**Background**

A builder of automatic sheet-metal stores needs a rail transfer cart with a turning deck. It takes a pallet of sheet from the docking station at the rack, carries it into the aisle, turns it and presents it to an overhead crane or fork lift. Each delivery is one cart, one pallet and the floor track; about 12 are built a year.

**Goals**

- Carry 3,000 kg of sheet, 3,000 x 1,500 mm. The crane may set the whole stack down on one end first.
- From the turning place, run 1,200 mm to the dock and 950 mm out to the crane, at 20 m/min.
- Turn the pallet through 180 degrees at 1 rpm.
- Stop within 150 mm from full speed.
- Stay within 3 mm along the rails while the station moves the loaded pallet.
- Serve 60 pallets a day for ten years.

**Constraints**

- Station: the pallet's underside runs 955 mm above the floor. Two chain pins, 3,000 mm apart and 973 mm up, enter 16 mm square holes in the pallet. At the dock their line lies 2,100 mm from the turning place. Together the chains push or pull 8 kN at most.
- The turning circle is at most 4.1 m.
- Nothing may stand above the aisle floor except the cart; under the station 100 mm is free. Floor pits are at most 100 mm deep.
- Indoors, 5 to 40 °C, with scale and dust.
- Supply is 400 V, 1.9 kW, from a cabinet by the rack. Cabinet, fence, light curtains and stop buttons come with the store. Opening their circuit must stop and hold every motion (EN 60204-1, stop category 0).
- Works cost is at most €40,000 a delivery.
- The maker is a steel fabricator. It pays for no moulds, dies or casting patterns, and no lift may exceed 2 t.

**Design reasoning**

## What the load does

I allow 1,450 kg for the empty cart and 250 kg for the pallet, so 4,700 kg rolls when loaded.

The worst case is not travel but the crane setting 3,000 kg on one end of the pallet, 1.5 m from the middle:

- Moment on the turning bearing: 29.4 kN x 1.5 m = 44 kN m.
- Tipping about wheels 0.6 m from the middle: 3,000 x 0.9 = 2,700 kg m against 1,700 x 0.6 = 1,020 kg m. The cart tips unless it is held down.

Sliding the loaded pallet at a friction of 0.2 takes 3,250 x 9.81 x 0.2 = 6.4 kN. The station can give 8 kN.

## Choices that shape the cart

| Question | Chosen | Rejected, and why |
|---|---|---|
| Propulsion | Sprocket on a fixed roller chain in the floor | One driven wheel grips with 4,700 x 9.81 / 4 x 0.1 = 1,150 N; 1,870 N is needed. A machined rack would do, but costs more than 213 links of standard chain. |
| Turning | Slewing ring | A pivot with rollers needs a roller circle of radius 4,500 / 3,950 = 1.14 m to stay down unaided, more than the base's half width. |
| Tipping | Hooks under the rail heads | Without hooks the wheelbase grows from 1.2 to 1.92 m, and pits and track grow with it. |
| Pallet support | Plastic runways | Rollers need less pull, but the station has enough, and five plain bars cost less. |
| Holding at the dock | Bolt into the floor | The travel brake holds only 10 N m x 63 / 0.1455 m = 4.3 kN against 6.4 kN. |
| Power feed | Closed energy chain in the far rail's groove | An overhead feed is in the crane's way. |

## Floor track that stays out of sight

Each rail is a 40 x 25 head on a 15 web, inside a steel channel 65 high. With foot and levelling gap the pit is 80 deep. The web sits 5 outward, so a hook can reach 12 under the head.

Near-side wheels have double flanges with 41 between them; far-side wheels are plain, so gauge error cannot jam the cart. With the hooks pulling, each loaded wheel carries (46.1 + 12.3) / 2 = 29 kN. On the head's 36 flat that gives 488 MPa of contact pressure; a line contact begins to yield this steel near 1.67 x 345 = 576 MPa.

Each hook takes (2,700 - 1,020) x 9.81 / 1.345 / 2 = 6.1 kN. Its 22 x 10 neck, 24 from the load, sees 182 + 28 = 210 MPa. S355 yields at 355, so it holds one set-down; fatigue at the neck's radius of 4 is still to be worked out.

## Travel axis

Starting at 0.25 m/s² takes 1,175 N, and rolling resistance at 1.5 % another 690 N: 1,870 N. A 1.1 kW motor (7.4 N m) with a 63:1 gearbox at 95 % efficiency gives 443 N m, or 3,040 N at the sprocket's rolling radius of 145.5. Speed is 1,420 / 63 x 0.914 m = 20.6 m/min. The chain breaks at about 29 kN; the drive's peak is 6 kN.

At each end two shock absorbers take 680 J. The loaded cart brings 277 J, and a drive still pulling at its peak adds 6 kN x 0.05 m = 300 J. The 100 J left must cover the spinning rotor, whose inertia is still to be confirmed.

## Turning axis

Load, pallet and deck have about 3,840 kg m². Reaching 1 rpm in one second takes about 400 N m, before friction. A 0.37 kW motor (2.58 N m), a 183:1 gearbox and 22 teeth on 160 give about 3,100 N m at 90 % efficiency, and 1.03 rpm.

The ring is 972 across, on seats milled after welding. The 44 kN m puts 4 x 44.1 / (0.79 x 20) = 11 kN on the worst of 20 M16 screws, class 10.9. The supplier's load curve must confirm the ring itself.

## Deck and pallet

Two 200 x 100 x 6 girders carry the deck. With the stack on one end each bends with 29.4 x 0.91 / 2 = 13.4 kN m, or 79 MPa. Posts lift five runways to the station's height. Guide strips 3,120 apart leave the 3,110 pallet 5 at each end; shims set them. A second bolt rises in front of the pallet's middle beam and keeps it on the deck.

## Pieces and how they are made

At 12 a year with no tooling, stock sections and laser-cut plate decide the shapes, and no made piece needs a mould, die or pattern.

| Family | Material | Process and what it asks |
|---|---|---|
| Base beams, girders | S355 hollow section | Sawn square, drilled, welded; walls of 6 take M6 threads |
| Deck posts, members, edge rails; pallet beams | S235 hollow section | Sawn, drilled, welded; closed tubes get a vent |
| Ring seats | S355 plate 25 | Laser, welded, then milled round a pilot |
| Rail heads; channels | S355 bright bar; S235 | Sawn; the head stays bare |
| Wheels, axles, drive shaft | C45 | Turned and ground |
| Pinion | 16MnCr5 | Hobbed, case-hardened |
| Skirts, panels, covers | S235 sheet 3 | Laser, folded where needed, powder coated; open corners |
| Rail hooks | S355 plate 10 | Laser, drilled, zinc plated |
| Runways, guide strips | HDPE | Sawn, routed or drilled; slots let them grow |

Bought: gearmotors with spring-applied brakes and encoders, slewing ring, sprocket, chain, bearings, shock absorbers, lock actuators, energy chain, switches and connectors.

## Cables through a turning joint

Three 12 mm cables plug in under the station and run through a duct and the energy chain, bent at a radius of 100, to a junction box on the base. Two cables for the deck rise on the turning axis. They are clamped below and above and twist 90 degrees each way over 540.

## Building and reaching it

The track is welded, levelled and grouted. Wheels go in from below between their cheeks, then both drives and the ring. The base is lifted onto the rails; only then are the hooks set, drilled and pinned. The deck is lowered and screwed to the ring from above. Base and deck have their own lifting lugs.

Brake release levers sit behind the side skirts, the slewing ring's grease nipples behind a window. Once the base's top cover is drawn out sideways, the pinion lifts out through a 152 hole in the deck's hub plate.

## Check against the brief

- **3,000 kg, set down on one end:** to be tested; girders, hooks and rail heads hold one set-down by the sums above, but the ring's load curve and a load test are outstanding. The 3,000 x 1,500 sheets fit, with 3,015 x 1,545 between the pins.
- **Travel 950 and 1,200 at 20 m/min:** met; the stops begin at 1,100 and 1,210, speed 20.6 m/min.
- **180 degrees at 1 rpm:** met, 90 to each side of the rails at 1.03 rpm.
- **Stop within 150 mm:** to be tested. 4.3 kN on 4,700 kg gives 64 mm; brake delay and rotor inertia bring it to an estimated 100.
- **Within 3 mm at the dock:** the 29.95 bolt has 2.0 each way in its 34 socket; give under load is to be tested. End to end the play is 4.05, so if the buyer means 3 in all, the socket needs a smaller hole.
- **60 pallets a day for ten years:** to be tested. That is 60 x 4.3 = 258 m a day on an open chain. Before release, chain wear, the life of the twisting cables and the fatigue of hooks and welds must be worked out.
- **Station:** met for height (920 + 35 = 955), pins (3,000 apart, 973 up) and line (1,200 + 900 = 2,100). The 6.4 kN pull depends on friction and is to be tested.
- **Turning circle 4.1 m:** met, 3.66 m.
- **Floor and pits:** met; the track is flush, its pits are 80 deep and the supply plate with its earth lead stands 79 high under the station, each of 100 allowed.
- **Scale and dust, 5 to 40 °C:** to be tested; wheel bearings are sealed and scrapers ride over the rails.
- **1.9 kW:** met; the travel motor, the larger, draws at most 1.73 x 400 V x 2.6 A = 1.80 kW at its rating, which a start doesn't reach, brake and controls add 0.04, and the two motors never run together.
- **Stop category 0:** torque is cut, both brakes drop and the lock actuators hold themselves; to be tested.
- **€40,000:** not costed; prices and shop hours must be added up first. Standard chain, plain runways and stock sections serve it.
- **2 t a lift:** met; the empty cart is estimated at 1,450 kg, and track and pallet are lifted separately.

Trade-offs I accept, but for the crane's angle and the pallet's sag, which stay open, and the grooves and the deck's hold at the dock; these last two needs are missed, as the model still lacks both the flush covers and the bolt between deck and base:

- The chain lies open and is oiled by hand.
- The grooves beside the rails are up to 112 wide, so small truck wheels must stay off them. A foot can drop in too, so before release they need flush covers that bear a truck's wheel and make way only for the cart's wheels, arms, sprocket and energy chain. How they open for the energy chain is still to be worked out.
- The hooks are fitted one by one.
- The crane may load only with the deck along or across the rails. With the loaded end over one wheel, that wheel would carry about 42 kN instead of 29 and could dent the rail. The crane's release must hang on the deck's position switches; that interlock isn't in the controls yet.
- At the dock only the slewing brake holds the deck's angle, with 6.7 kN m. One station chain pulling alone could bring 6.4 x 1.5 = 9.6 kN m, so both must run together. If one fails, 3 t swing round, so before release the deck needs a bolt to the base that holds its angle against the station's full pull on one side, 8 x 1.5 = 12 kN m. Its guide and seat are still to be worked out: under a corner of the hub plate, 0.65 m from the middle, it takes 12 / 0.65 = 18 kN, nearly three times the dock bolt's load, and the cross beam that could carry it ends 124 below that plate. Its actuator also needs a cable entry, as all 13 in the junction box are taken.
- Between deck and station the pallet's leading beam may sag 13 if the sheets themselves carry nothing; the station needs a lead-in deeper than that, and whether it has one must still be checked.

design.py (build123d, millimetres) builds the pieces and their assembly, and ends with product, the parts list, where each made piece names the folder of its shop programs. Its other words: bodies: what moves as one, the first standing still; joins: how the copies of a body hold; joints: a tree, each at 0 in the pose drawn; after: joints that move first; holds_by: the pair that keeps a setting, or hand, or load; lifts_off: kept on by its weight, or free to be pulled out; stops: copies that meet at the end of a range; couples: gears, screws, belts and cables; cables: drawn only; order: each copy with the way it comes from, and how far; show: about six seconds of the product at work; stands: false if it is held, hung or bolted down; mounted: what a wall, door or bench holds; comes_out: pulls right out; carries: the load of its use; yearly: how many are made in a year; spec: the ratings, loads, sizes and flows of such a product; turn: leaves its place by turning; drives: what moves each axis; tools: tool points with their payload; unit: two parts of one bought reducer or screw; tolerances: datums, sizes and fits that matter, by piece. Part 1 of 5:

FILE: design.py
"""Rail transfer cart with a turning deck, for the pallets of a 3000 x 1500 sheet store.

The base pulls itself along a roller chain in the near floor channel; the deck turns on a slewing ring.
Hooks under the rail heads keep it from tipping; one bolt locks it at the dock, another locks the pallet on the deck.
Heights count from the rail top. In the deck, x runs along the pallet and the long lugs point to -y.
"""

import math
from collections import defaultdict, namedtuple

from build123d import *


# ---------------------------------------------------------------- axes
TURN = 37.5
TURN_LIMIT = 90  # to each side of the rails; +90 is crosswise, lugs to the station
TRIP, OVERRUN = 2, 4  # the limit switch and the hard stops lie this far beyond
TRAVEL = (-1100, 1210)  # from the turning place until the arms touch the shock absorbers
# At the dock their stroke ends 60 beyond the station, which is 25 before the end covers reach the line of its chain pins
STATIONS = (-950, 0, 1200)  # present, turn, dock; 15 beyond the outer two a limit cuts the drive, and the brake alone needs 100 more
PAYLOAD_KG = 3000

# ---------------------------------------------------------------- screw holes and edges
M6_CLEAR, M8_CLEAR, M10_CLEAR, M12_CLEAR, M16_CLEAR = 7, 9, 11, 13.5, 17.5
M6_LOOSE = 8  # lets a panel be set
COUNTERSINK = {6: 13.5, 8: 18, 12: 27}  # for ISO 10642 heads
CLINCH_HOLE = 8.7  # for an M6 self-clinching nut
LEAD_IN = 1  # on bores and pilots
EDGE_BREAK, HAND_HOLE = 0.3, 50  # on both sides of the cut edges of large panels and plates, and of their openings from this size
PACKER = (30, 20, 4)  # takes up the error of a weldment; it is chosen from 1 to 7 thick

# ---------------------------------------------------------------- track
# It is levelled, anchored and grouted in with the rail top flush with the floor; here the bed of its pits is z = 0
GAUGE = 1750
RAIL_Y = GAUGE / 2
TRACK_START, TRACK_L = -2160, 4600
TRACK_X, TRACK_END = TRACK_START + TRACK_L / 2, TRACK_START + TRACK_L
RAIL_W, RAIL_H, RAIL_R = 40, 60, 2
HEAD_H, WEB_T, WEB_Y = 25, 15, RAIL_Y + 5  # a head of bright bar on a web that is set outward, so that the hooks reach under it
CHANNEL_T = 5
CHANNEL_H = RAIL_H + CHANNEL_T
GUIDE_CHANNEL_W, CABLE_CHANNEL_W = 155, 180
CHANNEL_OUT = 43  # from the rail's middle to the channel's outer side
CHANNEL_YS = (GUIDE_CHANNEL_W / 2 - RAIL_Y - CHANNEL_OUT, RAIL_Y + CHANNEL_OUT - CABLE_CHANNEL_W / 2)
PLUG_WELD_D, PLUG_WELDS, PLUG_WELD_PITCH = 12, 14, 300  # from below, into rail web and chain bed
FOOT, FEET, FOOT_PITCH, FOOT_HOLE, FOOT_GAP, LEVELLING_L = (60, 250, 10), 5, 1100, (15, 108), 5, 30
RAIL_TOP = CHANNEL_H + FOOT[2] + FOOT_GAP
LANE_Y = RAIL_Y - 42  # buffer arms and shock absorbers line up beside each rail
ABSORBER_D, ABSORBER_L, PLUNGER_L, ABSORBER_STROKE, ABSORBER_Z = 33, 114, 75, 50, -30  # M33 x 1.5
TRACK_STOP, ABSORBER_PROUD = (40, 45, 55), 2
TRACK_STOP_Y = RAIL_Y - (RAIL_W + TRACK_STOP[1]) / 2
CHAIN_PITCH, ROLLER_D, CHAIN_PIN_D, CHAIN_H = 19.05, 12.07, 5.72, 16.13  # ISO 606 12B-1
CHAIN_INSIDE, CHAIN_INNER_W, CHAIN_PLATE, CHAIN_W = 11.68, 15.62, 1.8, 22.7
CHAIN_LINKS, CHAIN_BEHIND = 213, 95  # in all, and behind the sprocket
BED_W, BED_H, BED_L = 20, 25, 4050
CHAIN_GUIDE = (40, 20, 5)  # the chain lies in it with 3.6 to each side, and so follows the cart's side play of 1 and the flanges' wear
BED_SCREWS, BED_SCREW_PITCH, BED_TAP = 9, 495, 17  # a gauge on the rail head sets the guide on its packers within 0.5, both ways
CHAIN_GUIDE_Z = BED_H + PACKER[2] - RAIL_H
CHAIN_Z = CHAIN_GUIDE_Z + CHAIN_GUIDE[2] + CHAIN_H / 2
TENSION_BOLT_L, ANCHOR_FROM_PIN, ANCHOR = 150, 85, (35, 30, 55)

# ---------------------------------------------------------------- moving supply
# A closed energy chain stands in the far channel; its loop and its upper run stay inside the skirts over the whole travel
CARRIER, CARRIER_ROOM, CARRIER_R, CARRIER_PITCH, CARRIER_LINKS = (61, 36), (50, 25), 100, 30, 54  # 8.3 cable diameters
CARRIER_Y, CARRIER_Z = 778, CARRIER[1] / 2 - RAIL_H  # the lower run
UPPER_RUN_Z = CARRIER_Z + 2 * CARRIER_R
MOVING_END_X = 640
FIXED_END_X = MOVING_END_X + sum(TRAVEL) / 2
LOOP_X = (FIXED_END_X + MOVING_END_X + math.pi * CARRIER_R - CARRIER_LINKS * CARRIER_PITCH) / 2
END_L, END_WALL, END_GRIP, END_HOLES_AT, END_HOLES_APART = 50, (CARRIER[1] - CARRIER_ROOM[1]) / 2, 10, (10, 28), 30  # its end brackets
DUCT, DUCT_XS = (60, 40, 3), (FIXED_END_X + END_L + 5, 2240)  # from the fixed end to the supply plate
SUPPLY_T, SUPPLY_TOP, SUPPLY_Z, SUPPLY_Y, SUPPLY_PITCH, SUPPLY_EARTH_Y = 8, 75, 50, 800, 38, 890  # under the station, above the floor
SUPPLY_THREAD, BACKSHELL_L = 25, 50  # the connectors screw in with M25 x 1.5

# ---------------------------------------------------------------- base: skin
SHEET = 3  # all skirts and panels; the inside radius of each bend equals the thickness
BASE_L, BASE_W, SKIRT_Z, BASE_TOP = 1650, 1986, 35, 455
SKIRT_H, SKIRT_MID = BASE_TOP - SKIRT_Z, (BASE_TOP + SKIRT_Z) / 2
SKIRT_Y = BASE_W / 2 - SHEET
SKIRT_RETURN, SKIRT_FLANGE, SIDE_SKIRT_L = 50, 55, 1634
SKIRT_CORNER_X, SKIRT_POST_X, SKIRT_ROW = 800, 267, 191  # two rows of four screws
SKIRT_TOP_X, SKIRT_TOP_YS = 795, (-850, -300, 300, 850)
COVER_X, COVER_HOLE_R, COVER_GAP = 768, 472, 1  # two halves that close round the ring
COVER_SIDE_X, COVER_END_X, COVER_END_Y = 312, 757, 80
COVER_POST, COVER_POST_AT = 30, (400, 330)  # the covers' inner edges rest on four of these

# ---------------------------------------------------------------- base: frame
BEAM = (80, 160, 6)  # wide, high, wall
FRAME_TOP = BASE_TOP - SHEET
FRAME_Z = FRAME_TOP - BEAM[1] / 2
END_BEAM_X, END_BEAM_L = 780, 1950
SEAT_BEAM_AT, SEAT_BEAM_Z = 390, 275  # four beams make a square under the ring
BAY_IN, BAY_OUT = SEAT_BEAM_AT - BEAM[0] / 2, SEAT_BEAM_AT + BEAM[0] / 2
BAY_TOP, BAY_BOTTOM = SEAT_BEAM_Z + BEAM[1] / 2, SEAT_BEAM_Z - BEAM[1] / 2
VENT_D = 6  # in each tube that welding shuts
PLATE = 15  # cheeks, drive plates, motor plate
POST = (75, 50, 6)  # angle behind the side skirt
POST_L, POST_SCREW = 414, 25
ARM, ARM_X, ARM_BOTTOM = (60, 30), 780, -48  # buffer arms
ARM_TOP = FRAME_TOP - BEAM[1]
HOOK_T, HOOK_TOE, HOOK_GAP, HOOK_BACK, HOOK_TOP = 10, (34, 23), 2, 7, 172  # the toe's reach from the arm's middle, and its height
HOOK_SCREW_ZS, HOOK_SET_D = (103, 135), 14  # in these holes a hook is set 2 under the rail head and 12 past its edge
HOOK_PIN_ZS, HOOK_PIN_D = (78, 160), 8  # then it is drilled through the arm and pinned
LIFTING_LUG, LIFTING_EYE, LIFTING_XS = (70, 136, 60), (38, 26), (390, 450)  # for shackles, on the side beams and on the girders
SCRAPER_T, SCRAPER_W, SCRAPER_H, SCRAPER_SCREW_ZS, SCRAPER_SLOT = 5, 90, 68, (22, 52), 13
SCRAPER_CLAMP = (26, 54, 2)
TOW_ARM, TOW_BOLTS, TOW_BOLT_UP = (70, 50, 6), 30, 32  # an angle that carries the energy chain's moving end
TOW_Y, TOW_Z, TOW_L = LANE_Y - ARM[1] / 2, UPPER_RUN_Z + CARRIER[1] / 2, ARM_X + ARM[0] / 2 - MOVING_END_X

# ---------------------------------------------------------------- wheels
WHEELBASE = 1200
WHEEL_D, WHEEL_W, FLANGE_D, FLANGE_GAP = 250, 68, 270, RAIL_W + 1
AXLE_Z = WHEEL_D / 2
BEARING_D, BEARING_OD, BEARING_W, BEARING_RIM = 60, 110, 22, 75  # 6212-2RS C3
BEARING_GAP = 12
BEARING_END = BEARING_GAP / 2 + BEARING_W
WHEEL_BORE, WHEEL_SHOULDER_D, WHEEL_FACE, WHEEL_RECESS_D = BEARING_OD - 0.04, 98, 30, 164  # the seat is ground to P6
CAP_D, CAP_T, CAP_BORE, CAP_SCREW_R = 160, 7, 73, 68  # cover and wheel keep the end sleeves within 0.5 of the axis
SLEEVE_D, SLEEVE_L, SLEEVE_PLAY = 72, BEARING_GAP - 0.5, 0.2  # 1 of play between the welded cheeks
SLEEVE_COLLAR, LIP_Z = (78, 2.5), BEARING_END + 3  # the collar is shut in between bearing and lip
INNER_SPACER_D, OUTER_SPACER_DS = 76, (77, BEARING_OD - 0.2)  # the second bearing stops on the outer spacer, which centres the inner one
AXLE_D, AXLE_IN, AXLE_OUT, AXLE_EDGE = BEARING_D - 0.02, 57, 72, 1.5  # g6
CHEEK_BORE, CHEEK_TOP, CHEEK_HALF, CHEEK_FOOT, CHEEK_TAIL = BEARING_D + 0.02, 250, 110, 65, 265
CHEEK_SHOULDER, CHEEK_KNEE, PLATE_R = 160, 60, 15
CHEEK_NOSE = (ARM_X - (ARM[0] + WHEELBASE) / 2, 50)  # reach and height: each inner cheek props a buffer arm, above the hook's way in
CHEEK_JIG = (65, 100)  # two holes hold each cheek for welding and boring
CHEEK_OUT = BEAM[0] / 2 + PLATE
KEEPER, KEEPER_FLAT, KEEPER_SCREWS, KEEPER_PLAY = (100, 30, 8), 22, 64, 0.4  # DIN 15058
KEEPER_Y = KEEPER_FLAT + KEEPER[1] / 2

# ---------------------------------------------------------------- gearmotors
Gearmotor = namedtuple("Gearmotor", "back nose half width frame body brake_d brake_l box top rotor_d shaft_d ratio release")
TRAVEL_UNIT = Gearmotor(95, 130, 95, 140, 174, 190, 128, 50, 98, 134, 80, 24, 63, 0)  # IEC 90S
SLEW_UNIT = Gearmotor(85, 125, 80, 130, 138, 160, 103, 43, 94, 112, 62, 14, 183, -135)  # IEC 71
CASE_WALL, OUTPUT_D, FAN_ROOM, ENCODER_D, ENCODER_L = 20, 60, 35, 58, 40
RELEASE_D, RELEASE_OUT, RELEASE_GRIP = 8, 35, (18, 50)  # each brake's lever points to the nearer side skirt
SHAFT_D, SHAFT_FIT = 40, 0.02  # both outputs; the clearance comes off the shaft
KEY, KEY_DEPTH, KEYWAY_TOP, KEYWAY_R = (70, 12, 8), 5, 23.3, 0.5  # DIN 6885 A
END_WASHER_D, END_WASHER_T, END_TAP = 56, 12, 28

# ---------------------------------------------------------------- travel drive, from the outside inward
UCF_A, UCF_W, UCF_E, UCF_HOLE, UCF_G, UCF_HUB, UCF_I = 130, 100, 102, 16, 16, 36, 21  # UCF208
UCF_SEAT, UCF_B, UCF_SHORT, UCF_BO, UCF_RIM = 80, 49.2, 19, 21, 51.8
UCF_START = UCF_I - UCF_SHORT
SPROCKET_N, SPROCKET_T, SPROCKET_OD, SPROCKET_HUB, SPROCKET_L = 48, 11.1, 305, 80, 75
ROLLING_R = SPROCKET_N * CHAIN_PITCH / math.tau  # the flanks are involutes of this circle, so two or three rollers share the load
ROLLER_DROP, MESH_PLAY = 1, 0.4  # the rollers pass this far outside it, and have this play between two teeth
ROOT_CLEARANCE = 1  # with the drop, 2 over the rollers: for 0.3 of sag under load, 0.5 of error in the guide, and wear
DRIVE_X, DRIVE_Z = -160, round(CHAIN_Z + ROLLING_R + ROLLER_DROP, 1)
GEARBOX_Y, HOLLOW_L, OUTER_PLATE_Y = -559, 150, -670
SHIMS, SHIM_D, SHIM_T = 2, 50, 1  # DIN 988; they bring the sprocket over the middle of the chain guide
HUB_Y = OUTER_PLATE_Y - UCF_START - UCF_B - SHIMS * SHIM_T
CHAIN_Y = HUB_Y - SPROCKET_L + SPROCKET_T / 2
CHAIN_X = (DRIVE_X - CHAIN_BEHIND * CHAIN_PITCH, DRIVE_X + (CHAIN_LINKS - CHAIN_BEHIND) * CHAIN_PITCH)
SHAFT_Y, SHAFT_L, COLLAR_D, SHAFT_TAIL = -797, 421, 48, (12, 14)  # the tail turns the limit switch
COLLAR = (OUTER_PLATE_Y - UCF_START - SHAFT_Y, GEARBOX_Y - HOLLOW_L / 2 - SHAFT_Y)
SHAFT_KEYS = (SPROCKET_L / 2, GEARBOX_Y - SHAFT_Y)
# Only the outer bearing is clamped to a shoulder; the inner one finds its own place on the shaft, and its set screw is tightened last
SET_COLLAR_D, SET_COLLAR_L, UCF_SET_SCREW_Z = 63, 18, 43  # DIN 705 A, behind the gearbox
DRIVE_PLATE_TOP, DRIVE_PLATE_BAR, DRIVE_PLATE_HALF, DRIVE_PLATE_HOLE = 335, 100, 80, 68
TORQUE_ARM_T, TORQUE_ARM_L, TORQUE_ARM_RS, TORQUE_ARM_HOLE, TORQUE_SCREW_R = 10, 150, (78, 35), 66, 60
BUSH_D, BUSH_EYE, BUSH_RUBBER_D, BUSH_L, BUSH_SLEEVE_D, BUSH_SLEEVE_L = 40, 39.94, 36, 24, 25, 42
TORQUE_ARM_Y = GEARBOX_Y - TRAVEL_UNIT.width / 2
SHIELD, SHIELD_LEG, SHIELD_Z, SHIELD_SCREW = (330, 380), 60, 200, (120, 165)  # the sprocket's guard
LIMIT_FLANGE, LIMIT_SCREWS, LIMIT_BODY, LIMIT_GLAND = (120, 100, 6), (100, 80), (80, 96, 125), (90, 20)  # the travel limit switch
LIMIT_PLATE_T, LIMIT_PLATE_TOP, LIMIT_PLATE_HOLE, LIMIT_PLATE_ZS = 6, 330, 36, (250, 310)
LIMIT_Y, COUPLING_D, COUPLING_L, COUPLING_SCREW = LIMIT_PLATE_T - BAY_IN, 30, 30, 6
COUPLING_Z = SHAFT_Y + SHAFT_L + 1 - LIMIT_Y

# ---------------------------------------------------------------- slewing ring and its drive
MODULE, RING_TEETH, PINION_TEETH, BACKLASH, FACE = 6, 160, 22, 0.25, 55  # backlash on each wheel
CENTRES = MODULE * (RING_TEETH + PINION_TEETH) / 2
SEAT_T, PILOT_H, PILOT_PLAY = 25, 3, 0.1  # seats are milled down round a pilot
SEAT_Z = BAY_TOP + SEAT_T - PILOT_H
RING_H, RING_STEP, RING_BORE_R, RING_SPLIT_R, RING_NECK_R = 70, 10, 375, 425, 465
RING_TOP = SEAT_Z + RING_STEP + RING_H
RACE_R, RACE_Z, BALL_D, BALLS = 424, 40, 22, 60
RING_SCREWS, INNER_SCREW_R, OUTER_SCREW_R, RING_COUNTERBORE = 20, 395, 447, 20  # M16
RING_START = 180 / RING_SCREWS
STRETCH_D, STRETCH_L = 30, 46  # sleeves give the deck's screws a clamped length of 5 d
SEAL_W, SEAL_H, SEAL_PRESS = 8, 6, 0.5  # the lips are drawn into the ring that they press on
GREASE_PORTS, GREASE_START, GREASE_PORT_L = 4, 36, 16  # the balls orbit 45 degrees each way, so each passes a port
BASE_SEAT_RS, DECK_SEAT_RS = (BAY_IN, BAY_OUT), (370, RING_NECK_R)
BASE_CLAMP_R, DECK_CLAMP_R, CLAMP_HOLES = 362, 406, 8  # the seats are screwed down here for milling; the grease lines rise through the base's
REACH_D, REACH_ANGLES = 30, (22.5, 157.5, 202.5, 337.5)  # the inner ring's screws are reached through the deck
PINION_ANGLE = 108
PINION_X, PINION_Y = CENTRES * math.cos(math.radians(PINION_ANGLE)), CENTRES * math.sin(math.radians(PINION_ANGLE))
PINION_Z, PINION_L, PINION_HUB_D, PINION_HUB_L, PINION_SEAT, PINION_RECESS_D = 360, 84, 80, 25, 74, 62
PINION_D = MODULE * (PINION_TEETH + 2)
PINION_TURN = PINION_ANGLE + 180 - (TURN + 180 / RING_TEETH - PINION_ANGLE) * RING_TEETH / PINION_TEETH  # in mesh
SLEW_FLANGE, SLEW_FLANGE_D, SLEW_SPIGOT_D, SLEW_SCREW_R = 95, 165, 110, 68
SLEW_FLANGE_T, DOWEL_D, DOWEL_L, DOWEL_LEAD = 18, 10, 30, 2  # two dowels pass the torque and the tooth force to the motor plate
DOWEL_SEAT, DOWEL_SEAT_L = DOWEL_D - 0.01, DOWEL_L - PLATE  # 10 M7, as the gearbox is ordered; its flange is backed while the dowels are pressed home
DOWEL_HOLE, DOWEL_SLOT = DOWEL_D + 0.05, 14  # the plate slips over them with one hole and one slot, which takes up the error of their distance
SLEW_Z = BAY_TOP - SLEW_FLANGE
SPIGOT_BORE = SLEW_SPIGOT_D + 0.5  # in the motor plate; it leaves the locating to the dowels
MOTOR_PLATE_X, MOTOR_PLATE_YS, MOTOR_SCREW_YS, MOTOR_SLOT = 375, (434, 645), (470, 610), (24, 15)
LEDGE_T, LEDGE_H, LEDGE_LUG = 25, 30, (665, 690, 25)  # the lug takes the jacking screw
LEDGE_X, JACK_L = BAY_IN - LEDGE_T / 2, 60
GUARD_T, GUARD, GUARD_LEGS, GUARD_Y, GUARD_SCREW = 2, (190, 78), (90, 35), 640, (50, 20)
NOZZLE_FAN, NOZZLE_GAP, NOZZLE_SHANK, NOZZLE_UP = (50, 8), 3, 22, 5  # on the guard; it lays grease across the pinion's teeth
STRIKER_R, STRIKER = 305, (70, 40, 88)
SLEW_STOP, STOP_EAR, STOP_BUFFER_Z = (60, 70, 90), (80, 120), 55
SLEW_BUFFER_D, SLEW_BUFFER_H, BUFFER_STUD_L = 63, 50, 28  # a crane buffer: it takes the drive's peak of 20 kN
PALLET_BUFFER_D, PALLET_BUFFER_H, BUFFER_TAP = 50, 20, 11
STOP_HEEL = STRIKER[1] / 2 + SLEW_BUFFER_H

# ---------------------------------------------------------------- deck: skin
DECK_L, DECK_W, END_COVER_TOP = 3280, 1630, 950
END_RETURN, END_TOP_FLANGE, END_BOTTOM_FLANGE = 165, 50, 35
END_SCREW_X, END_SCREWS, END_SCREW_PITCH, END_SCREW_MID, END_FOOT_X = 1610, 6, 240, 40, 1618
PANEL_Y, PANEL_L, PANEL_Z, PANEL_FLANGE = 785, 2990, 505, 34
PANEL_SCREW_Y, PANEL_SCREW_XS = 765, (-1350, -450, 450, 1350)  # through the top flange
FACE_SCREWS, FACE_SCREW_PITCH, FACE_SCREW_Z = 6, 470, 528  # along each panel's lower edge
SIGN, SIGN_X, SIGN_Z = (1250, 250, 1), -130, 712
GUIDE_T, GUIDE_YS, GUIDE_ZS, GUIDE_NOTCH, GUIDE_RAMP = 5, (-790, 805), (872, 990), (735, 762), 30
GUIDE_SCREWS, GUIDE_PITCH, GUIDE_MID, GUIDE_SCREW_Z, GUIDE_SLOT = 7, 230, -40, 970, 15
STRIP, STRIP_YS = (15, 40), (-790, 765)
STRIP_SHIM_T = 2  # it is chosen from 0 to 4, so that the strips stand 3120 apart and leave a pallet 5 at each end
ENTRY_ANGLE = 60  # strips and runways are sawn to a lead-in for the pallet
ENTRY_SLOPE = math.tan(math.radians(ENTRY_ANGLE))

# ---------------------------------------------------------------- deck: frame
HUB_T, HUB_HALF, HUB_HOLE_R, HUB_CHORD = 12, 605, 360, 250  # the striker hangs behind the hole's chord
HUB_CAM_R = 275  # the hole's other half is narrower: it covers the slewing limit switch over the working range
SERVICE_D, SERVICE_ANGLE = 152, 45  # the pinion lifts out through this hole
HUB_Z = RING_TOP - PILOT_H + SEAT_T
GIRDER, GIRDER_Y, GIRDER_L = (100, 200, 6), 540, 3264
GIRDER_Z = HUB_Z + HUB_T
END_COVER_Z = GIRDER_Z - PACKER[2] - SHEET
MEMBER = (100, 60, 6)  # edge rails, cross members, posts
LADDER_TOP, LADDER_HALF = 920, 1577
LADDER_Z = LADDER_TOP - MEMBER[1] / 2
MEMBER_XS = tuple(k * (LADDER_HALF - MEMBER[0] / 2) / 2 for k in range(-2, 3))
EDGE_RAIL_Y = PANEL_Y - SHEET - 1 - MEMBER[0] / 2
MEMBER_L = 2 * EDGE_RAIL_Y - MEMBER[0]
DECK_POST_L = LADDER_TOP - MEMBER[1] - GIRDER_Z - GIRDER[1]
TAB, TAB_L = (20, 20), PANEL_Y - SHEET - GIRDER_Y - GIRDER[0] / 2
COVER_LEDGE, COVER_LEDGE_L = (45, 45, 6), 1500
RUNWAY, RUNWAY_L, RUNWAY_SCREW_YS = (50, 35), 1490, (-620, -210, 210, 620)
RUNWAY_KEY, RUNWAY_GROOVE = (70, 30, 12), (30.4, 12.5)  # a key, welded at its ends, takes the pallet's drag at each runway's middle
RUNWAY_SLOT, RUNWAY_POCKET, RUNWAY_FLOOR = (21, 12.5), (28, 20), 19.5  # slots let the plastic grow from there
RUNWAY_SLEEVE_D, RUNWAY_SLEEVE_L = 12, 20  # the screws are drawn tight on sleeves

# ---------------------------------------------------------------- pallet and load
LOAD_BEAM, LOAD_BEAM_L, LOAD_BEAM_PITCH = (120, 60, 4), 3080, 330
PALLET_Z = LADDER_TOP + RUNWAY[1]
PALLET_MID, PALLET_TOP = PALLET_Z + LOAD_BEAM[1] / 2, PALLET_Z + LOAD_BEAM[1]
PALLET_HALF = 2 * LOAD_BEAM_PITCH + LOAD_BEAM[0] / 2
END_PLATE_T = 15  # the two plates carry the leading beam between deck and station
STOP, STOP_L, PALLET_STOP_XS = (80, 80, 10), 160, (-600, 600)
PALLET_STOP_Y = PALLET_HALF + PALLET_BUFFER_H + STOP[2]
LUG, LUG_X, FRONT_LUG_L, REAR_LUG_L = (60, 60, 4), 1500, 245, 110
LUG_HOLE, LUG_HOLE_FROM_TIP, LUG_HOLE_DROP = 16, 65, 12
PIN_ARM, PIN_ARM_L, PIN_XS = 40, 90, (-1170, 0, 1170)
SIDE_PIN_Y, END_PIN_X = 785, 1520  # 1545 x 3015 between the pins, for 1500 x 3000 sheet
PIN_D, PIN_H, SOCKET_D, SPIGOT_D, SPIGOT_L = 25, 82, 20.5, 20, 40  # the sockets have room for paint
PIN_BUSH_D = 30  # welded through the beam, so that an end pin bears over its whole spigot
BOARD, BOARD_AT = (2100, 1010, 18), (135, -10)

# ---------------------------------------------------------------- the two locks
# A lock's bolt leaves its guide at z = 0 and travels along +z; guide and actuator are screwed to a plate on the -y side
BOLT_D, BOLT_FIT, BOLT_L, BOLT_PROUD, BOLT_NOSE, LOCK_STROKE = 30, 0.05, 175, 15, (4, 12), 50
BOLT_BORE, BOLT_BORE_L, BOLT_PIN_D, BOLT_PIN_AT = 20.5, 26, 6, 15  # the actuator's rod is pinned in here
LOCK_GUIDE, LOCK_SCREWS, LINER_D, LINER_L = (90, 50, 80), (64, 50), 34, 30
ACTUATOR_L, EYE, EYE_HOLE, ROD_D, ROD_NUT, ACTUATOR_TUBE_D = 155, 20, 6.4, 20, (26, 12), 33
ACTUATOR_GEAR, ACTUATOR_MOTOR, MOTOR_OFF, ACTUATOR_GLAND_L = (44, 30), (34, 58), 38, 12
ACTUATOR_Z, GEAR_Z = BOLT_PROUD - BOLT_L + BOLT_PIN_AT - ACTUATOR_L, EYE / 2 + 4
EYE_SPACER_D, EYE_SPACER_L = 16, (LOCK_GUIDE[1] - EYE) / 2
DOCK_LOCK_X = 585  # on the centre line; the bolt holds the 6.4 kN of a sliding pallet
DOCK_SOCKET, DOCK_SOCKET_D, DOCK_SOCKET_MOUTH = 60, 34, 42  # it is grouted in with the cart docked
BOLT_ROOM = 5  # before the middle beam of a pallet that is home
PALLET_LOCK = (-MEMBER[0] / 2 - PLATE - LOCK_GUIDE[1] / 2, -(LOAD_BEAM[0] + BOLT_D) / 2 - BOLT_ROOM, PALLET_Z - BOLT_PROUD - 10)

# ---------------------------------------------------------------- electrics
BRACKET, BRACKET_LEG, BRACKET_SCREW, BRACKET_SLOT = (80, 74), 50, (25, 30), (38.5, 18.5)  # a switch is set 10 either way along the motion that it senses
SENSOR_OFF, SENSOR_FACE, SENSOR_BACK, SENSOR_NUT_H = 56, 36, 22, 4  # M18 x 1 barrel, M12 plug
SENSOR_X = SENSOR_OFF - BRACKET[0] / 2
SLEW_SENSOR_Z, SLEW_LIMIT_Z, DECK_SENSOR_Z = 351, HUB_Z - SENSOR_FACE - 4, 915  # each face is 4 from its target
SENSOR_POST = (75, 10, 55)  # on the base seat, for the slewing limit switch
SENSOR_POST_Z = BAY_TOP + SEAT_T + SENSOR_POST[2] / 2
DECK_SENSOR_YS = (-630, 387, 630)  # present, home (on a beam's leading edge), present
STUB_L, PLUG_D, PLUG_L = 12, 15, 44
HUB_BOX, HUB_BOX_SCREWS, PORTS, TRUNK_L = (140, 55, 22), 120, (32, 28), 12  # sensor distributor
BOX, BOX_WALL, BOX_LID, BOX_Z, BOX_LUG_Y, BOX_LUG_ZS = (500, 200, 120), 3, 20, 255, 265, (225, 325)
GLANDS, GLAND_PITCH, GLAND_WALL = 13, 36, 9  # in the box's back, under the beam; M20 x 1.5, and M12 x 1.5 for the earth lead
GLAND_YS = [(k - (GLANDS - 1) / 2) * GLAND_PITCH for k in range(GLANDS)]
TERMINALS, TERMINAL_W, TERMINAL, TERMINAL_UP = 60, 6, (50, 64), 25  # 80 of room below the row and 47 above
CLIP_Z, CLIP_SCREW, CLIP_TAB = 7, 14.5, 4
DECK_CLIP_Y = 150
CLAMP, CLAMP_DROP, CLAMP_PITCH, CLAMP_SCREWS = (76, 20, 30), 20, 15, 60  # for three cables
CABLE_Z = BAY_BOTTOM - CLAMP_DROP
SEAT_CLAMP_X, CROSS_CLAMP_YS = 277, (CLAMP_PITCH, 660)
BRIDGE, HANGER = (70, 50, 6), (6, 80, 90)  # across the bay and under the centre member: each holds a clamp on the axis
TWIST_ZS, TWIST_BOW = (225, 785), 25  # between the two clamps the deck's cables stand in a slack bow and twist 167 degrees a metre
EARTH_GLAND, EARTH_Z, EARTH_T, EARTH_NECK = 4, 225, 0.8, 11  # the frame's earth screw and its ring terminal
POWER_D, TRUNK_D, DEVICE_LEAD_D, LEAD_D, EARTH_D = 12, 8, 7, 5, 3.5  # the cables in the energy chain are all of the first size
CABLE_BEND = 3.5  # radius in diameters, where a cable lies at rest
GREASE_FEED_D, GREASE_LINE_D = 8, 6  # steel tube
GREASE_BLOCK, GREASE_X, GREASE_SCREWS, GREASE_PITCH = (90, 40, 22), 100, 70, 24  # two nipples on the far side beam: raceway and teeth
GREASE_WINDOW = (60, 32)  # in the far skirt, for the gun
DIVIDER_AT, DIVIDER_PITCH = (42, 170), 14  # on the bridge; it gives each port of the raceway the same share

# ---------------------------------------------------------------- holes
PITCH = {6: 1, 8: 1.25, 10: 1.5, 12: 1.75, 16: 2, SUPPLY_THREAD: 1.5, ABSORBER_D: 1.5}  # ISO coarse, but for connectors and shock absorbers
X, Y, Z = Vector(1, 0, 0), Vector(0, 1, 0), Vector(0, 0, 1)
LOW = (Align.CENTER, Align.CENTER, Align.MIN)
BOTH = (-1, 1)
Holes = namedtuple("Holes", "kind d depth way points")  # kind: "plain", "reamed" or "tapped" right through a wall, or "blind" tapped


def circle_of(radius, count, start=0, z=0):
    return [Vector(radius, 0, z).rotate(Axis.Z, start + 360 * k / count) for k in range(count)]


def row_of(count, pitch, middle=0):
    return [middle + (k - (count - 1) / 2) * pitch for k in range(count)]


def vent(section, x):
    return Holes("plain", VENT_D, section[2], Z, [(x, 0, -section[1] / 2)])


def bracket_holes(section, xs, z):
    return Holes("tapped", 6, section[2], -Y, [(x + s * BRACKET_SCREW[0], section[0] / 2, z) for x in xs for s in BOTH])


def clamp_holes(xs):
    return Holes("tapped", 6, BEAM[2], Z, [(x + s * CLAMP_SCREWS / 2, 0, -BEAM[1] / 2) for x in xs for s in BOTH])


def plug_weld_holes(*ys):
    return Holes("plain", PLUG_WELD_D, CHANNEL_T, Z, [(x, y, 0) for y in ys for x in row_of(PLUG_WELDS, PLUG_WELD_PITCH, -PLUG_WELD_PITCH / 3)])


def grid_of(apart, z=0):
    return [Vector(a * apart[0] / 2, b * apart[1] / 2, z) for a in BOTH for b in BOTH]


SIDE_BEAM_HOLES = [Holes("tapped", 6, BEAM[2], -Z, [(s * COVER_SIDE_X, 0, BEAM[1] / 2) for s in BOTH]), vent(BEAM, 0),
                   Holes("tapped", 6, BEAM[2], -Y, [(DRIVE_X + s * SHIELD_SCREW[0], BEAM[0] / 2, SHIELD_Z + SHIELD_SCREW[1] - FRAME_Z) for s in BOTH]
                         + [(GREASE_X + s * GREASE_SCREWS / 2, BEAM[0] / 2, 0) for s in BOTH])]
END_BEAM_HOLES = [Holes("tapped", 6, BEAM[2], -Z, [(y, END_BEAM_X - SKIRT_TOP_X, BEAM[1] / 2) for y in SKIRT_TOP_YS]
                        + [(s * COVER_END_Y, END_BEAM_X - COVER_END_X, BEAM[1] / 2) for s in BOTH])]
BAY_BEAM_HOLES = [bracket_holes(BEAM, [0], SLEW_SENSOR_Z - BRACKET_SCREW[1] - SEAT_BEAM_Z), vent(BEAM, 200)]
CROSS_BEAM_HOLES = [*BAY_BEAM_HOLES, clamp_holes(CROSS_CLAMP_YS)]
LIMIT_PLATE_SCREWS = [(s * LIMIT_SCREWS[1] / 2, z) for s in BOTH for z in LIMIT_PLATE_ZS]
SEAT_BEAM_HOLES = [*BAY_BEAM_HOLES, clamp_holes([s * SEAT_CLAMP_X for s in BOTH]),
                   Holes("tapped", 6, BEAM[2], -Y, [(DRIVE_X + x, BEAM[0] / 2, z - SEAT_BEAM_Z) for x, z in LIMIT_PLATE_SCREWS])]
SERVICE_BEAM_HOLES = [
    Holes("tapped", 6, BEAM[2], -Y, [(s * HUB_BOX_SCREWS / 2, BEAM[0] / 2, 0) for s in BOTH] + [(-GLAND_YS[EARTH_GLAND], BEAM[0] / 2, EARTH_Z - SEAT_BEAM_Z)]),
    Holes("tapped", 6, BEAM[2], Y, [(s * BOX_LUG_Y, -BEAM[0] / 2, z - SEAT_BEAM_Z) for s in BOTH for z in BOX_LUG_ZS]), vent(BEAM, 600)]
BRIDGE_HOLES = [Holes("tapped", 6, BRIDGE[2], X, [(0, TWIST_ZS[0] - BAY_BOTTOM, s * CLAMP_SCREWS / 2) for s in BOTH]),
                Holes("tapped", 6, BRIDGE[2], -Y, [(DIVIDER_AT[0], BRIDGE[2], s * GREASE_SCREWS / 2 - DIVIDER_AT[1]) for s in BOTH])]
HANGER_Z = LADDER_TOP - MEMBER[1] - HANGER[2] / 2
HANGER_HOLES = [Holes("tapped", 6, HANGER[0], -X, [(HANGER[0] / 2, s * CLAMP_SCREWS / 2, TWIST_ZS[1] - HANGER_Z) for s in BOTH])]
SKIRT_POST_HOLES = [Holes("tapped", 6, POST[2], X, [(0, POST_SCREW, s * SKIRT_ROW) for s in BOTH])]
BUFFER_ARM_HOLES = [Holes("blind", 6, 12, -X, [(ARM[0] / 2, 0, z) for z in SCRAPER_SCREW_ZS]),
                    *[Holes("plain", d, ARM[0], -X, [(ARM[0] / 2, 0, z) for z in zs]) for d, zs in ((HOOK_SET_D, HOOK_SCREW_ZS), (HOOK_PIN_D, HOOK_PIN_ZS))]]
TOW_POST_HOLES = [*BUFFER_ARM_HOLES, Holes("blind", 10, 18, Y, [(s * TOW_BOLTS / 2, -ARM[1] / 2, TOW_Z + TOW_BOLT_UP) for s in BOTH])]
HOOK_HOLES = [Holes(kind, d, HOOK_T, -Z, [(0, z, HOOK_T / 2) for z in zs]) for kind, d, zs in (("tapped", 10, HOOK_SCREW_ZS), ("plain", HOOK_PIN_D, HOOK_PIN_ZS))]
END_SCREW_HOLES, END_TAPS = [[Vector(x, s * END_HOLES_APART / 2, END_WALL - CARRIER[1] / 2) for s in BOTH] for x in END_HOLES_AT]
TOW_ARM_HOLES = [Holes("plain", M10_CLEAR, TOW_ARM[2], X, [(0, TOW_BOLT_UP, (ARM[0] - TOW_L + s * TOW_BOLTS) / 2) for s in BOTH]),
                 Holes("plain", M6_CLEAR, TOW_ARM[2], Y, [(TOW_Y - CARRIER_Y + p.Y, 0, TOW_L / 2 - p.X) for p in END_TAPS])]
LIMIT_PLATE_HOLES = [Holes("tapped", 6, LIMIT_PLATE_T, -Z, grid_of(LIMIT_SCREWS, LIMIT_PLATE_T))]
SENSOR_POST_HOLES = [Holes("tapped", 6, SENSOR_POST[1], -Y,
                           [(s * BRACKET_SCREW[0], SENSOR_POST[1] / 2, SLEW_LIMIT_Z - BRACKET_SCREW[1] - SENSOR_POST_Z) for s in BOTH])]
LOCK_GUIDE_HOLES = [Holes("plain", M12_CLEAR, LOCK_GUIDE[1], -Y, [(p.X, LOCK_GUIDE[1] / 2, p.Y - LOCK_GUIDE[2] / 2) for p in grid_of(LOCK_SCREWS)])]
LOCK_PLATE_HOLES = [Holes("tapped", 12, PLATE, -Z, [p - LOCK_GUIDE[2] / 2 * Y for p in grid_of(LOCK_SCREWS, PLATE)]),
                    Holes("tapped", 6, PLATE, -Z, [(0, ACTUATOR_Z, PLATE)])]
BOLT_HOLES = [Holes("plain", BOLT_PIN_D, BOLT_D, -Y, [(0, BOLT_D / 2, BOLT_PIN_AT)])]
CHEEK_JIG_HOLES = [Holes("plain", M8_CLEAR, PLATE, -Z, [(s * CHEEK_JIG[0], CHEEK_JIG[1], PLATE / 2) for s in BOTH])]
OUTER_CHEEK_HOLES = [Holes("tapped", 10, PLATE, -Z, [(s * KEEPER_SCREWS / 2, KEEPER_Y, PLATE / 2) for s in BOTH])]
DRIVE_PLATE_HOLES = [Holes("tapped", 12, PLATE, -Z, [(DRIVE_X + a * UCF_E / 2, DRIVE_Z + b * UCF_E / 2, PLATE) for a in BOTH for b in BOTH])]
LEDGE_HOLES = [Holes("tapped", 12, LEDGE_H, -Y, [(y, 0, 0) for y in MOTOR_SCREW_YS]),
               Holes("tapped", 10, LEDGE_LUG[1] - LEDGE_LUG[0], -X, [(LEDGE_LUG[1], PLATE / 2, 0)])]
MOTOR_PLATE_HOLES = [Holes("plain", M10_CLEAR, PLATE, -Z, [p + (PINION_X, PINION_Y) for p in circle_of(SLEW_SCREW_R, 4, 45, PLATE)]),
                     Holes("tapped", 6, PLATE, -Z, [(PINION_X + s * GUARD_SCREW[0], GUARD_Y - GUARD_SCREW[1], PLATE) for s in BOTH])]
DOWEL_POINTS = [Vector(PINION_X + s * SLEW_SCREW_R, PINION_Y) for s in BOTH]
DOWEL_HOLES = [Holes("reamed", DOWEL_HOLE, PLATE, Z, DOWEL_POINTS[:1]), Holes("plain", DOWEL_D - 0.5, PLATE, Z, DOWEL_POINTS[1:])]  # the second is milled out to the slot
SLEW_STOPS = [Rot(0, 0, s * (TURN_LIMIT + OVERRUN)) * Pos(STRIKER_R, s * STOP_HEEL) * Rot(0, 0, 90 * s) for s in BOTH]
BASE_SEAT_HOLES = [Holes("tapped", 16, SEAT_T, -Z, circle_of(INNER_SCREW_R, RING_SCREWS, RING_START, SEAT_T))]
REACH_POINTS = [Vector(INNER_SCREW_R, 0).rotate(Axis.Z, turn) for turn in REACH_ANGLES]
DECK_SEAT_HOLES = [Holes("plain", M16_CLEAR, SEAT_T, -Z, circle_of(OUTER_SCREW_R, RING_SCREWS, RING_START, SEAT_T)),
                   Holes("plain", REACH_D, SEAT_T, -Z, [point + SEAT_T * Z for point in REACH_POINTS])]
TORQUE_ARM_HOLES = [Holes("plain", M10_CLEAR, TORQUE_ARM_T, -Z, circle_of(TORQUE_SCREW_R, 4, 45, TORQUE_ARM_T))]
BASE_CLAMP_HOLES = [Holes("plain", M8_CLEAR, SEAT_T, -Z, circle_of(BASE_CLAMP_R, CLAMP_HOLES, GREASE_START, SEAT_T))]
DECK_CLAMP_HOLES = [Holes("plain", M8_CLEAR, SEAT_T, -Z, circle_of(DECK_CLAMP_R, CLAMP_HOLES, 0, SEAT_T))]
PALLET_STOP_HOLES = [Holes("plain", M10_CLEAR, STOP[2], X, [(0, 0, STOP_BUFFER_Z)])]
SLEW_STOP_HOLES = [Holes("blind", 10, BUFFER_STUD_L + 3, X, [(-SLEW_STOP[0] / 2, 0, STOP_BUFFER_Z - SLEW_STOP[2] / 2)])]
END_SKIRT_HOLES = [Holes("plain", CLINCH_HOLE, SHEET, -s * X, [(s * SKIRT_Y, r * SKIRT_ROW, BASE_L / 2 - SKIRT_CORNER_X) for r in BOTH]) for s in BOTH]
WHEEL_HOLES = [Holes("blind", 8, 16, -Z, circle_of(CAP_SCREW_R, 3, 90, WHEEL_FACE))]
GIRDER_HOLES = [Holes("tapped", 6, GIRDER[2], Z, [(s * END_FOOT_X, 0, -GIRDER[1] / 2) for s in BOTH])]
HUB_BEAM_HOLES = [Holes("plain", VENT_D, GIRDER[2], -Z, [(0, 0, GIRDER[1] / 2)])]
DECK_POST_HOLES = [vent(MEMBER, 0)]
MEMBER_HOLES = [Holes("tapped", 6, MEMBER[2], -Z, [(y, 0, MEMBER[1] / 2) for y in RUNWAY_SCREW_YS]), vent(MEMBER, 200)]
CENTRE_MEMBER_HOLES = [*MEMBER_HOLES, bracket_holes(MEMBER, [-y for y in DECK_SENSOR_YS], DECK_SENSOR_Z - BRACKET_SCREW[1] - LADDER_Z),
                       Holes("tapped", 6, MEMBER[2], -Y,
                             [(s * HUB_BOX_SCREWS / 2, MEMBER[0] / 2, 0) for s in BOTH] + [(-DECK_CLIP_Y, MEMBER[0] / 2, CLIP_SCREW)])]
EDGE_RAIL_HOLES = [Holes("tapped", 6, MEMBER[2], -Z, [(x, PANEL_SCREW_Y - EDGE_RAIL_Y, MEMBER[1] / 2) for x in PANEL_SCREW_XS]), vent(MEMBER, 0)]
TAB_HOLES = [Holes("blind", 6, 12, -X, [(TAB_L / 2, 0, 0)])]
FACE_SCREW_XS = row_of(FACE_SCREWS, FACE_SCREW_PITCH)
END_SCREW_YS, GUIDE_SCREW_YS = row_of(END_SCREWS, END_SCREW_PITCH, END_SCREW_MID), row_of(GUIDE_SCREWS, GUIDE_PITCH, GUIDE_MID)
COVER_LEDGE_HOLES = [Holes("tapped", 6, COVER_LEDGE[2], Y, [(END_SCREW_X - LADDER_HALF - GUIDE_T, 0, y) for y in END_SCREW_YS])]
STRIP_MID = sum(STRIP_YS) / 2
STRIP_HOLES = [Holes("tapped", 6, STRIP[0], -Y, [(y - STRIP_MID, STRIP[0] / 2, 0) for y in GUIDE_SCREW_YS])]
LOAD_BEAM_HOLES = [vent(LOAD_BEAM, 400)]
PIN_BEAM_HOLES = [*LOAD_BEAM_HOLES, Holes("plain", PIN_BUSH_D + 0.2, LOAD_BEAM[1], -Z, [(s * END_PIN_X, 0, LOAD_BEAM[1] / 2) for s in BOTH])]
PIN_BUSH_HOLES = [Holes("plain", SOCKET_D, LOAD_BEAM[1], -Z, [(0, 0, LOAD_BEAM[1] / 2)])]
PIN_ARM_HOLES = [Holes("plain", SOCKET_D, PIN_ARM, -Z, [(SIDE_PIN_Y - PALLET_HALF - PIN_ARM_L / 2, 0, PIN_ARM / 2)])]
LUG_HOLE_AT = (FRONT_LUG_L / 2 - LUG_HOLE_FROM_TIP, 0, -LUG_HOLE_DROP)
ANCHOR_HOLES = [Holes("plain", M10_CLEAR, ANCHOR[0], -X, [(ANCHOR[0] / 2, 0, CHAIN_Z + RAIL_H - ANCHOR[2] / 2)])]
BED_SCREW_XS = row_of(BED_SCREWS, BED_SCREW_PITCH)
BED_HOLES = [Holes("blind", 6, BED_TAP, -Z, [(x, 0, BED_H / 2) for x in BED_SCREW_XS])]
CHAIN_GUIDE_HOLES = [Holes("plain", M6_CLEAR, CHAIN_GUIDE[2], -Z, [(x, 0, CHAIN_GUIDE[2]) for x in BED_SCREW_XS])]
GUIDE_CHANNEL_HOLES = [plug_weld_holes(-WEB_Y - CHANNEL_YS[0], CHAIN_Y - CHANNEL_YS[0])]
CABLE_CHANNEL_HOLES = [plug_weld_holes(WEB_Y - CHANNEL_YS[1]),
                       Holes("tapped", 6, CHANNEL_T, -Z, [(FIXED_END_X - TRACK_X + p.X, CARRIER_Y - CHANNEL_YS[1] + p.Y, CHANNEL_T) for p in END_SCREW_HOLES])]
FOOT_HOLES = [Holes(kind, d, FOOT[2], -Z, [(side * FOOT_HOLE[0], s * FOOT_HOLE[1], FOOT[2] / 2) for s in BOTH])  # levelling screws, M12 floor anchors
              for kind, d, side in (("tapped", 12, -1), ("plain", M12_CLEAR, 1))]

DOCK_SOCKET_HOLES = [Holes("plain", DOCK_SOCKET_D, CHANNEL_H, -Z, [(0, 0, CHANNEL_H / 2)])]
SUPPLY_YS = row_of(3, SUPPLY_PITCH, SUPPLY_Y)
SUPPLY_HOLES = [Holes("tapped", SUPPLY_THREAD, SUPPLY_T, -Z, [(y, SUPPLY_Z, SUPPLY_T) for y in SUPPLY_YS]),
                Holes("tapped", 6, SUPPLY_T, -Z, [(SUPPLY_EARTH_Y, SUPPLY_Z, SUPPLY_T)])]
TRACK_STOP_HOLES = [Holes("tapped", ABSORBER_D, TRACK_STOP[0], -X, [(TRACK_STOP[0] / 2, LANE_Y - TRACK_STOP_Y, ABSORBER_Z + RAIL_H - TRACK_STOP[2] / 2)])]


# ================================================================ features that many pieces share
def at(point, z_dir=Z, x_dir=None):
    return Plane(origin=point, z_dir=z_dir, x_dir=x_dir).location


def drill(table):
    """Cuts a table of holes into the part that is being built."""
    for kind, d, depth, way, points in table:
        with Locations(*[at(p, way) for p in points]):
            Cylinder(d / 2, depth, align=LOW, mode=Mode.SUBTRACT)
            if kind == "blind":  # the tap drill goes three pitches deeper
                Cylinder((d - PITCH[d]) / 2, depth + 3 * PITCH[d], align=LOW, mode=Mode.SUBTRACT)


def circles(edges, radius):
    return edges.filter_by(GeomType.CIRCLE).filter_by(lambda edge: abs(edge.radius - radius) < 0.01)


def rims(plate):
    """The outline and the large openings of a flat piece, on both of its faces."""
    return plate.faces().filter_by(Axis.Z).wires().filter_by(lambda wire: wire.bounding_box().size.X > HAND_HOLE).edges()


def tube(section, length, holes=()):
    """Cold-formed hollow section along x, EN 10219."""
    w, h, wall = section
    with BuildPart() as part:
        with BuildSketch(Plane.YZ):
            RectangleRounded(w, h, 2 * wall)
            RectangleRounded(w - 2 * wall, h - 2 * wall, wall, mode=Mode.SUBTRACT)
        extrude(amount=length / 2, both=True)
        drill(holes)
    return part.part


def bar(length, w, h, holes=()):
    with BuildPart() as part:
        Box(length, w, h)
        drill(holes)
    return part.part


def angle(section, length, holes, plane=Plane.XY):
    """Angle with its heel on the plane's normal."""
    w, h, wall = section
    with BuildPart() as part:
        with BuildSketch(plane):
            Polygon((0, 0), (w, 0), (w, wall), (wall, wall), (wall, h), (0, h), align=None)
        extrude(amount=length / 2, both=True)
        drill(holes)
    return part.part


def channel(section, length, holes=()):
    """Channel along x with its back on z = 0."""
    w, h, wall = section
    with BuildPart() as part:
        with BuildSketch(Plane.YZ):
            Rectangle(w, h, align=(Align.CENTER, Align.MIN))
            with Locations((0, wall)):
                Rectangle(w - 2 * wall, h, align=(Align.CENTER, Align.MIN), mode=Mode.SUBTRACT)
        extrude(amount=length / 2, both=True)
        drill(holes)
    return part.part


Tray = namedtuple("Tray", "size t legs")  # legs: outside heights of the flanges on the +x, +y, -x and -y sides
END_SKIRT = Tray((2 * SKIRT_Y, SKIRT_H), SHEET, (SKIRT_RETURN, SKIRT_FLANGE, SKIRT_RETURN, 0))
END_COVER = Tray((DECK_W, END_COVER_TOP - END_COVER_Z), SHEET, (END_RETURN, END_TOP_FLANGE, END_RETURN, END_BOTTOM_FLANGE))
SIDE_PANEL = Tray((PANEL_L, LADDER_TOP + SHEET - PANEL_Z), SHEET, (0, PANEL_FLANGE, 0, PANEL_FLANGE))
PINION_GUARD = Tray(GUARD, GUARD_T, (GUARD_LEGS[0], 0, GUARD_LEGS[0], GUARD_LEGS[1]))
SPROCKET_GUARD = Tray(SHIELD, GUARD_T, (SHIELD_LEG, 0, SHIELD_LEG, 0))
SENSOR_BRACKET = Tray(BRACKET, SHEET, (0, 0, BRACKET_LEG, 0))
END_SKIRT_CUTS = [Holes("plain", M6_LOOSE, SHEET, -Y, [(y, SKIRT_H / 2, BASE_L / 2 - SKIRT_TOP_X) for y in SKIRT_TOP_YS])]
END_COVER_CUTS = [Holes("plain", M6_LOOSE, SHEET, -Y, [(-y, END_COVER.size[1] / 2, DECK_L / 2 - END_SCREW_X) for y in END_SCREW_YS]),
                  Holes("plain", M6_LOOSE, SHEET, Y, [(s * GIRDER_Y, -END_COVER.size[1] / 2, DECK_L / 2 - END_FOOT_X) for s in BOTH])]
SIDE_PANEL_CUTS = [Holes("plain", M6_LOOSE, SHEET, -Y, [(x, SIDE_PANEL.size[1] / 2, PANEL_Y - PANEL_SCREW_Y) for x in PANEL_SCREW_XS])]
PINION_GUARD_CUTS = [Holes("plain", M6_CLEAR, GUARD_T, Y, [(s * GUARD_SCREW[0], -GUARD[1] / 2, GUARD_SCREW[1]) for s in BOTH])]
SENSOR_BRACKET_CUTS = [Holes("plain", M6_CLEAR, SHEET, X, [(-BRACKET[0] / 2, s * BRACKET_SCREW[0], BRACKET_SCREW[1]) for s in BOTH])]


def flat_reach(tray):
    """How far the flat face reaches toward each side before its bend begins."""
    return [tray.size[k % 2] / 2 - 2 * tray.t * bool(tray.legs[k]) for k in range(4)]


def folded(tray):
    """A sheet whose outer face lies on z = 0, with flanges folded up and open corners."""
    reach, t = flat_reach(tray), tray.t
    with BuildPart() as part:
        with Locations((-reach[2], -reach[3])):
            Box(reach[0] + reach[2], reach[1] + reach[3], t, align=Align.MIN)
        for k, leg in enumerate(tray.legs):
            if leg:
                with BuildSketch(Plane(Rot(0, 0, 90 * k) * Pos(reach[k], reach[(k + 1) % 4]) * Rot(90, 0, 0))):
                    with BuildLine():
                        RadiusArc((0, 0), (2 * t, 2 * t), -2 * t)
                        Polyline((2 * t, 2 * t), (2 * t, leg), (t, leg), (t, 2 * t))
                        RadiusArc((t, 2 * t), (0, t), t)
                        Line((0, t), (0, 0))
                    make_face()
                extrude(amount=reach[(k + 1) % 4] + reach[k - 1])
    return part.part


def free_edges(tray):
    """The straight cut edges of a tray: each run with a plane whose z points into the sheet, and its corners there, with the metal to their left."""
    reach, t, runs = flat_reach(tray), tray.t, []
    for k, leg in enumerate(tray.legs):
        side, right, left = Rot(0, 0, 90 * k), -reach[k - 1], reach[(k + 1) % 4]
        if leg:
            runs.append((Plane(side * at((reach[k] + t, 0, 0), X, Y)), [(left, 2 * t), (left, leg), (right, leg), (right, 2 * t)]))
        else:
            runs.append((Plane(side), [(reach[k], right), (reach[k], left)]))
    return runs


def break_free_edges(tray):
    """Chamfers them on both sides, in the part that is being built."""
    for plane, corners in free_edges(tray):
        for z in (0, tray.t):
            points = [plane.from_local_coords((x, y, z)) for x, y in corners]
            for start, end in zip(points, points[1:]):
                with BuildSketch(Plane(start, plane.z_dir, end - start), mode=Mode.PRIVATE) as section:
                    RegularPolygon(EDGE_BREAK, 4)
                extrude(section.sketch, amount=(end - start).length, mode=Mode.SUBTRACT)


def turned(*profile):
    """A body of revolution about z, from the corners (radius, z) of its half section."""
    with BuildPart() as part:
        with BuildSketch(Plane.XZ):
            with BuildLine():
                Polyline(*profile, close=True)
            make_face()
        revolve(axis=Axis.Z)
    return part.part


def ring(bore, outside, low, high, edge=0.5):
    """A ring with its four edges broken."""
    a, b = bore / 2, outside / 2
    return turned((a, low + edge), (a + edge, low), (b - edge, low), (b, low + edge), (b, high - edge), (b - edge, high), (a + edge, high), (a, high - edge))


def spacer_tube(d, length):
    with BuildPart() as spacer:  # for an M6 screw
        Cylinder(d / 2, length, align=LOW)
        Hole(M6_CLEAR / 2)
    return spacer.part


def spring_pin(d, length):
    with BuildPart() as pin:  # ISO 8752
        add(ring(0.6 * d, d, -length / 2, length / 2, 0.4))
        Box(d, 0.5, length, align=(Align.MIN, Align.CENTER, Align.CENTER), mode=Mode.SUBTRACT)
    return pin.part


def spur_outline(teeth):
    """Involute teeth of 20 degrees with the root that a hob leaves; one tooth points along +x."""
    pressure, pitch_r, nose = math.radians(20), MODULE * teeth / 2, 0.3 * MODULE
    thick, sunk = MODULE * math.pi / 2 - BACKLASH, 1.25 * MODULE - nose

    def root(slope):
        run = sunk / math.tan(slope)
        x, y = pitch_r - sunk - nose * math.sin(slope), run + nose * math.cos(slope)
        return Vector(x, -y).rotate(Axis.Z, math.degrees((thick / 2 + sunk * math.tan(pressure) + nose / math.cos(pressure) + run) / pitch_r))

    def flank(r):
        roll = math.acos(pitch_r * math.cos(pressure) / r)
        return Vector(r, 0).rotate(Axis.Z, math.degrees(thick / 2 / pitch_r + math.tan(pressure) - pressure - math.tan(roll) + roll))

    side = [root(math.radians(slope)) for slope in (90, 65, 45, 32, 25, 20)]
    start, tip_r = side[-1].length, pitch_r + MODULE
    side += [flank(start + (tip_r - start) * (k / 5) ** 1.3) for k in range(1, 6)]
    other = [Vector(p.X, -p.Y) for p in side]
    with BuildLine(mode=Mode.PRIVATE) as tooth:
        Spline(*side)
        Spline(*other)
        ThreePointArc(other[-1], (tip_r, 0), side[-1])
        ThreePointArc(side[0], Vector(side[0].length, 0).rotate(Axis.Z, 180 / teeth), other[0].rotate(Axis.Z, 360 / teeth))
    return Face(Wire([edge.rotate(Axis.Z, 360 * k / teeth) for k in range(teeth) for edge in tooth.edges()]))


def cut_hub_keyway(low, high, turn=0):
    with BuildSketch(Plane(Rot(0, 0, turn) * Pos(0, 0, low)), mode=Mode.PRIVATE) as keyway:
        RectangleRounded(KEYWAY_TOP, KEY[1], KEYWAY_R, align=(Align.MIN, Align.CENTER))
    extrude(keyway.sketch, amount=high - low, mode=Mode.SUBTRACT)


def key_seat(z, turn=0):
    """Where a key lies in a shaft along z."""
    return Rot(0, 0, turn) * at((SHAFT_D / 2 - KEY_DEPTH, 0, z), X, Z)


def cut_shaft_keyway(z, turn=0):
    with BuildSketch(Plane(key_seat(z, turn)), mode=Mode.PRIVATE) as slot:
        SlotOverall(KEY[0], KEY[1])
    extrude(slot.sketch, amount=KEY[2], mode=Mode.SUBTRACT)


# ================================================================ track
def make_guide_channel():
    return channel((GUIDE_CHANNEL_W, CHANNEL_H, CHANNEL_T), TRACK_L, GUIDE_CHANNEL_HOLES)


def make_cable_channel():
    return channel((CABLE_CHANNEL_W, CHANNEL_H, CHANNEL_T), TRACK_L, CABLE_CHANNEL_HOLES)


def make_guide_channel_end():
    return bar(GUIDE_CHANNEL_W, CHANNEL_T, CHANNEL_H)


def make_cable_channel_end():
    return bar(CABLE_CHANNEL_W, CHANNEL_T, CHANNEL_H)


def make_supply_plate():
    """Closes the far channel under the station; x runs across the track, y up."""
    with BuildPart() as plate:
        with BuildSketch() as outline:
            with Locations((CHANNEL_YS[1], -CHANNEL_H)):
                Rectangle(CABLE_CHANNEL_W, CHANNEL_H + SUPPLY_TOP, align=(Align.CENTER, Align.MIN))
            fillet(outline.vertices().group_by(Axis.Y)[-1], 10)
        extrude(amount=SUPPLY_T)
        drill(SUPPLY_HOLES)
    return plate.part


def make_track_foot():
    return bar(*FOOT, FOOT_HOLES)


def make_rail():
    with BuildPart() as rail:
        with BuildSketch(Plane.YZ):
            RectangleRounded(RAIL_W, HEAD_H, RAIL_R)
        extrude(amount=TRACK_L / 2, both=True)
    return rail.part


def make_rail_web():
    return bar(TRACK_L, WEB_T, RAIL_H - HEAD_H)
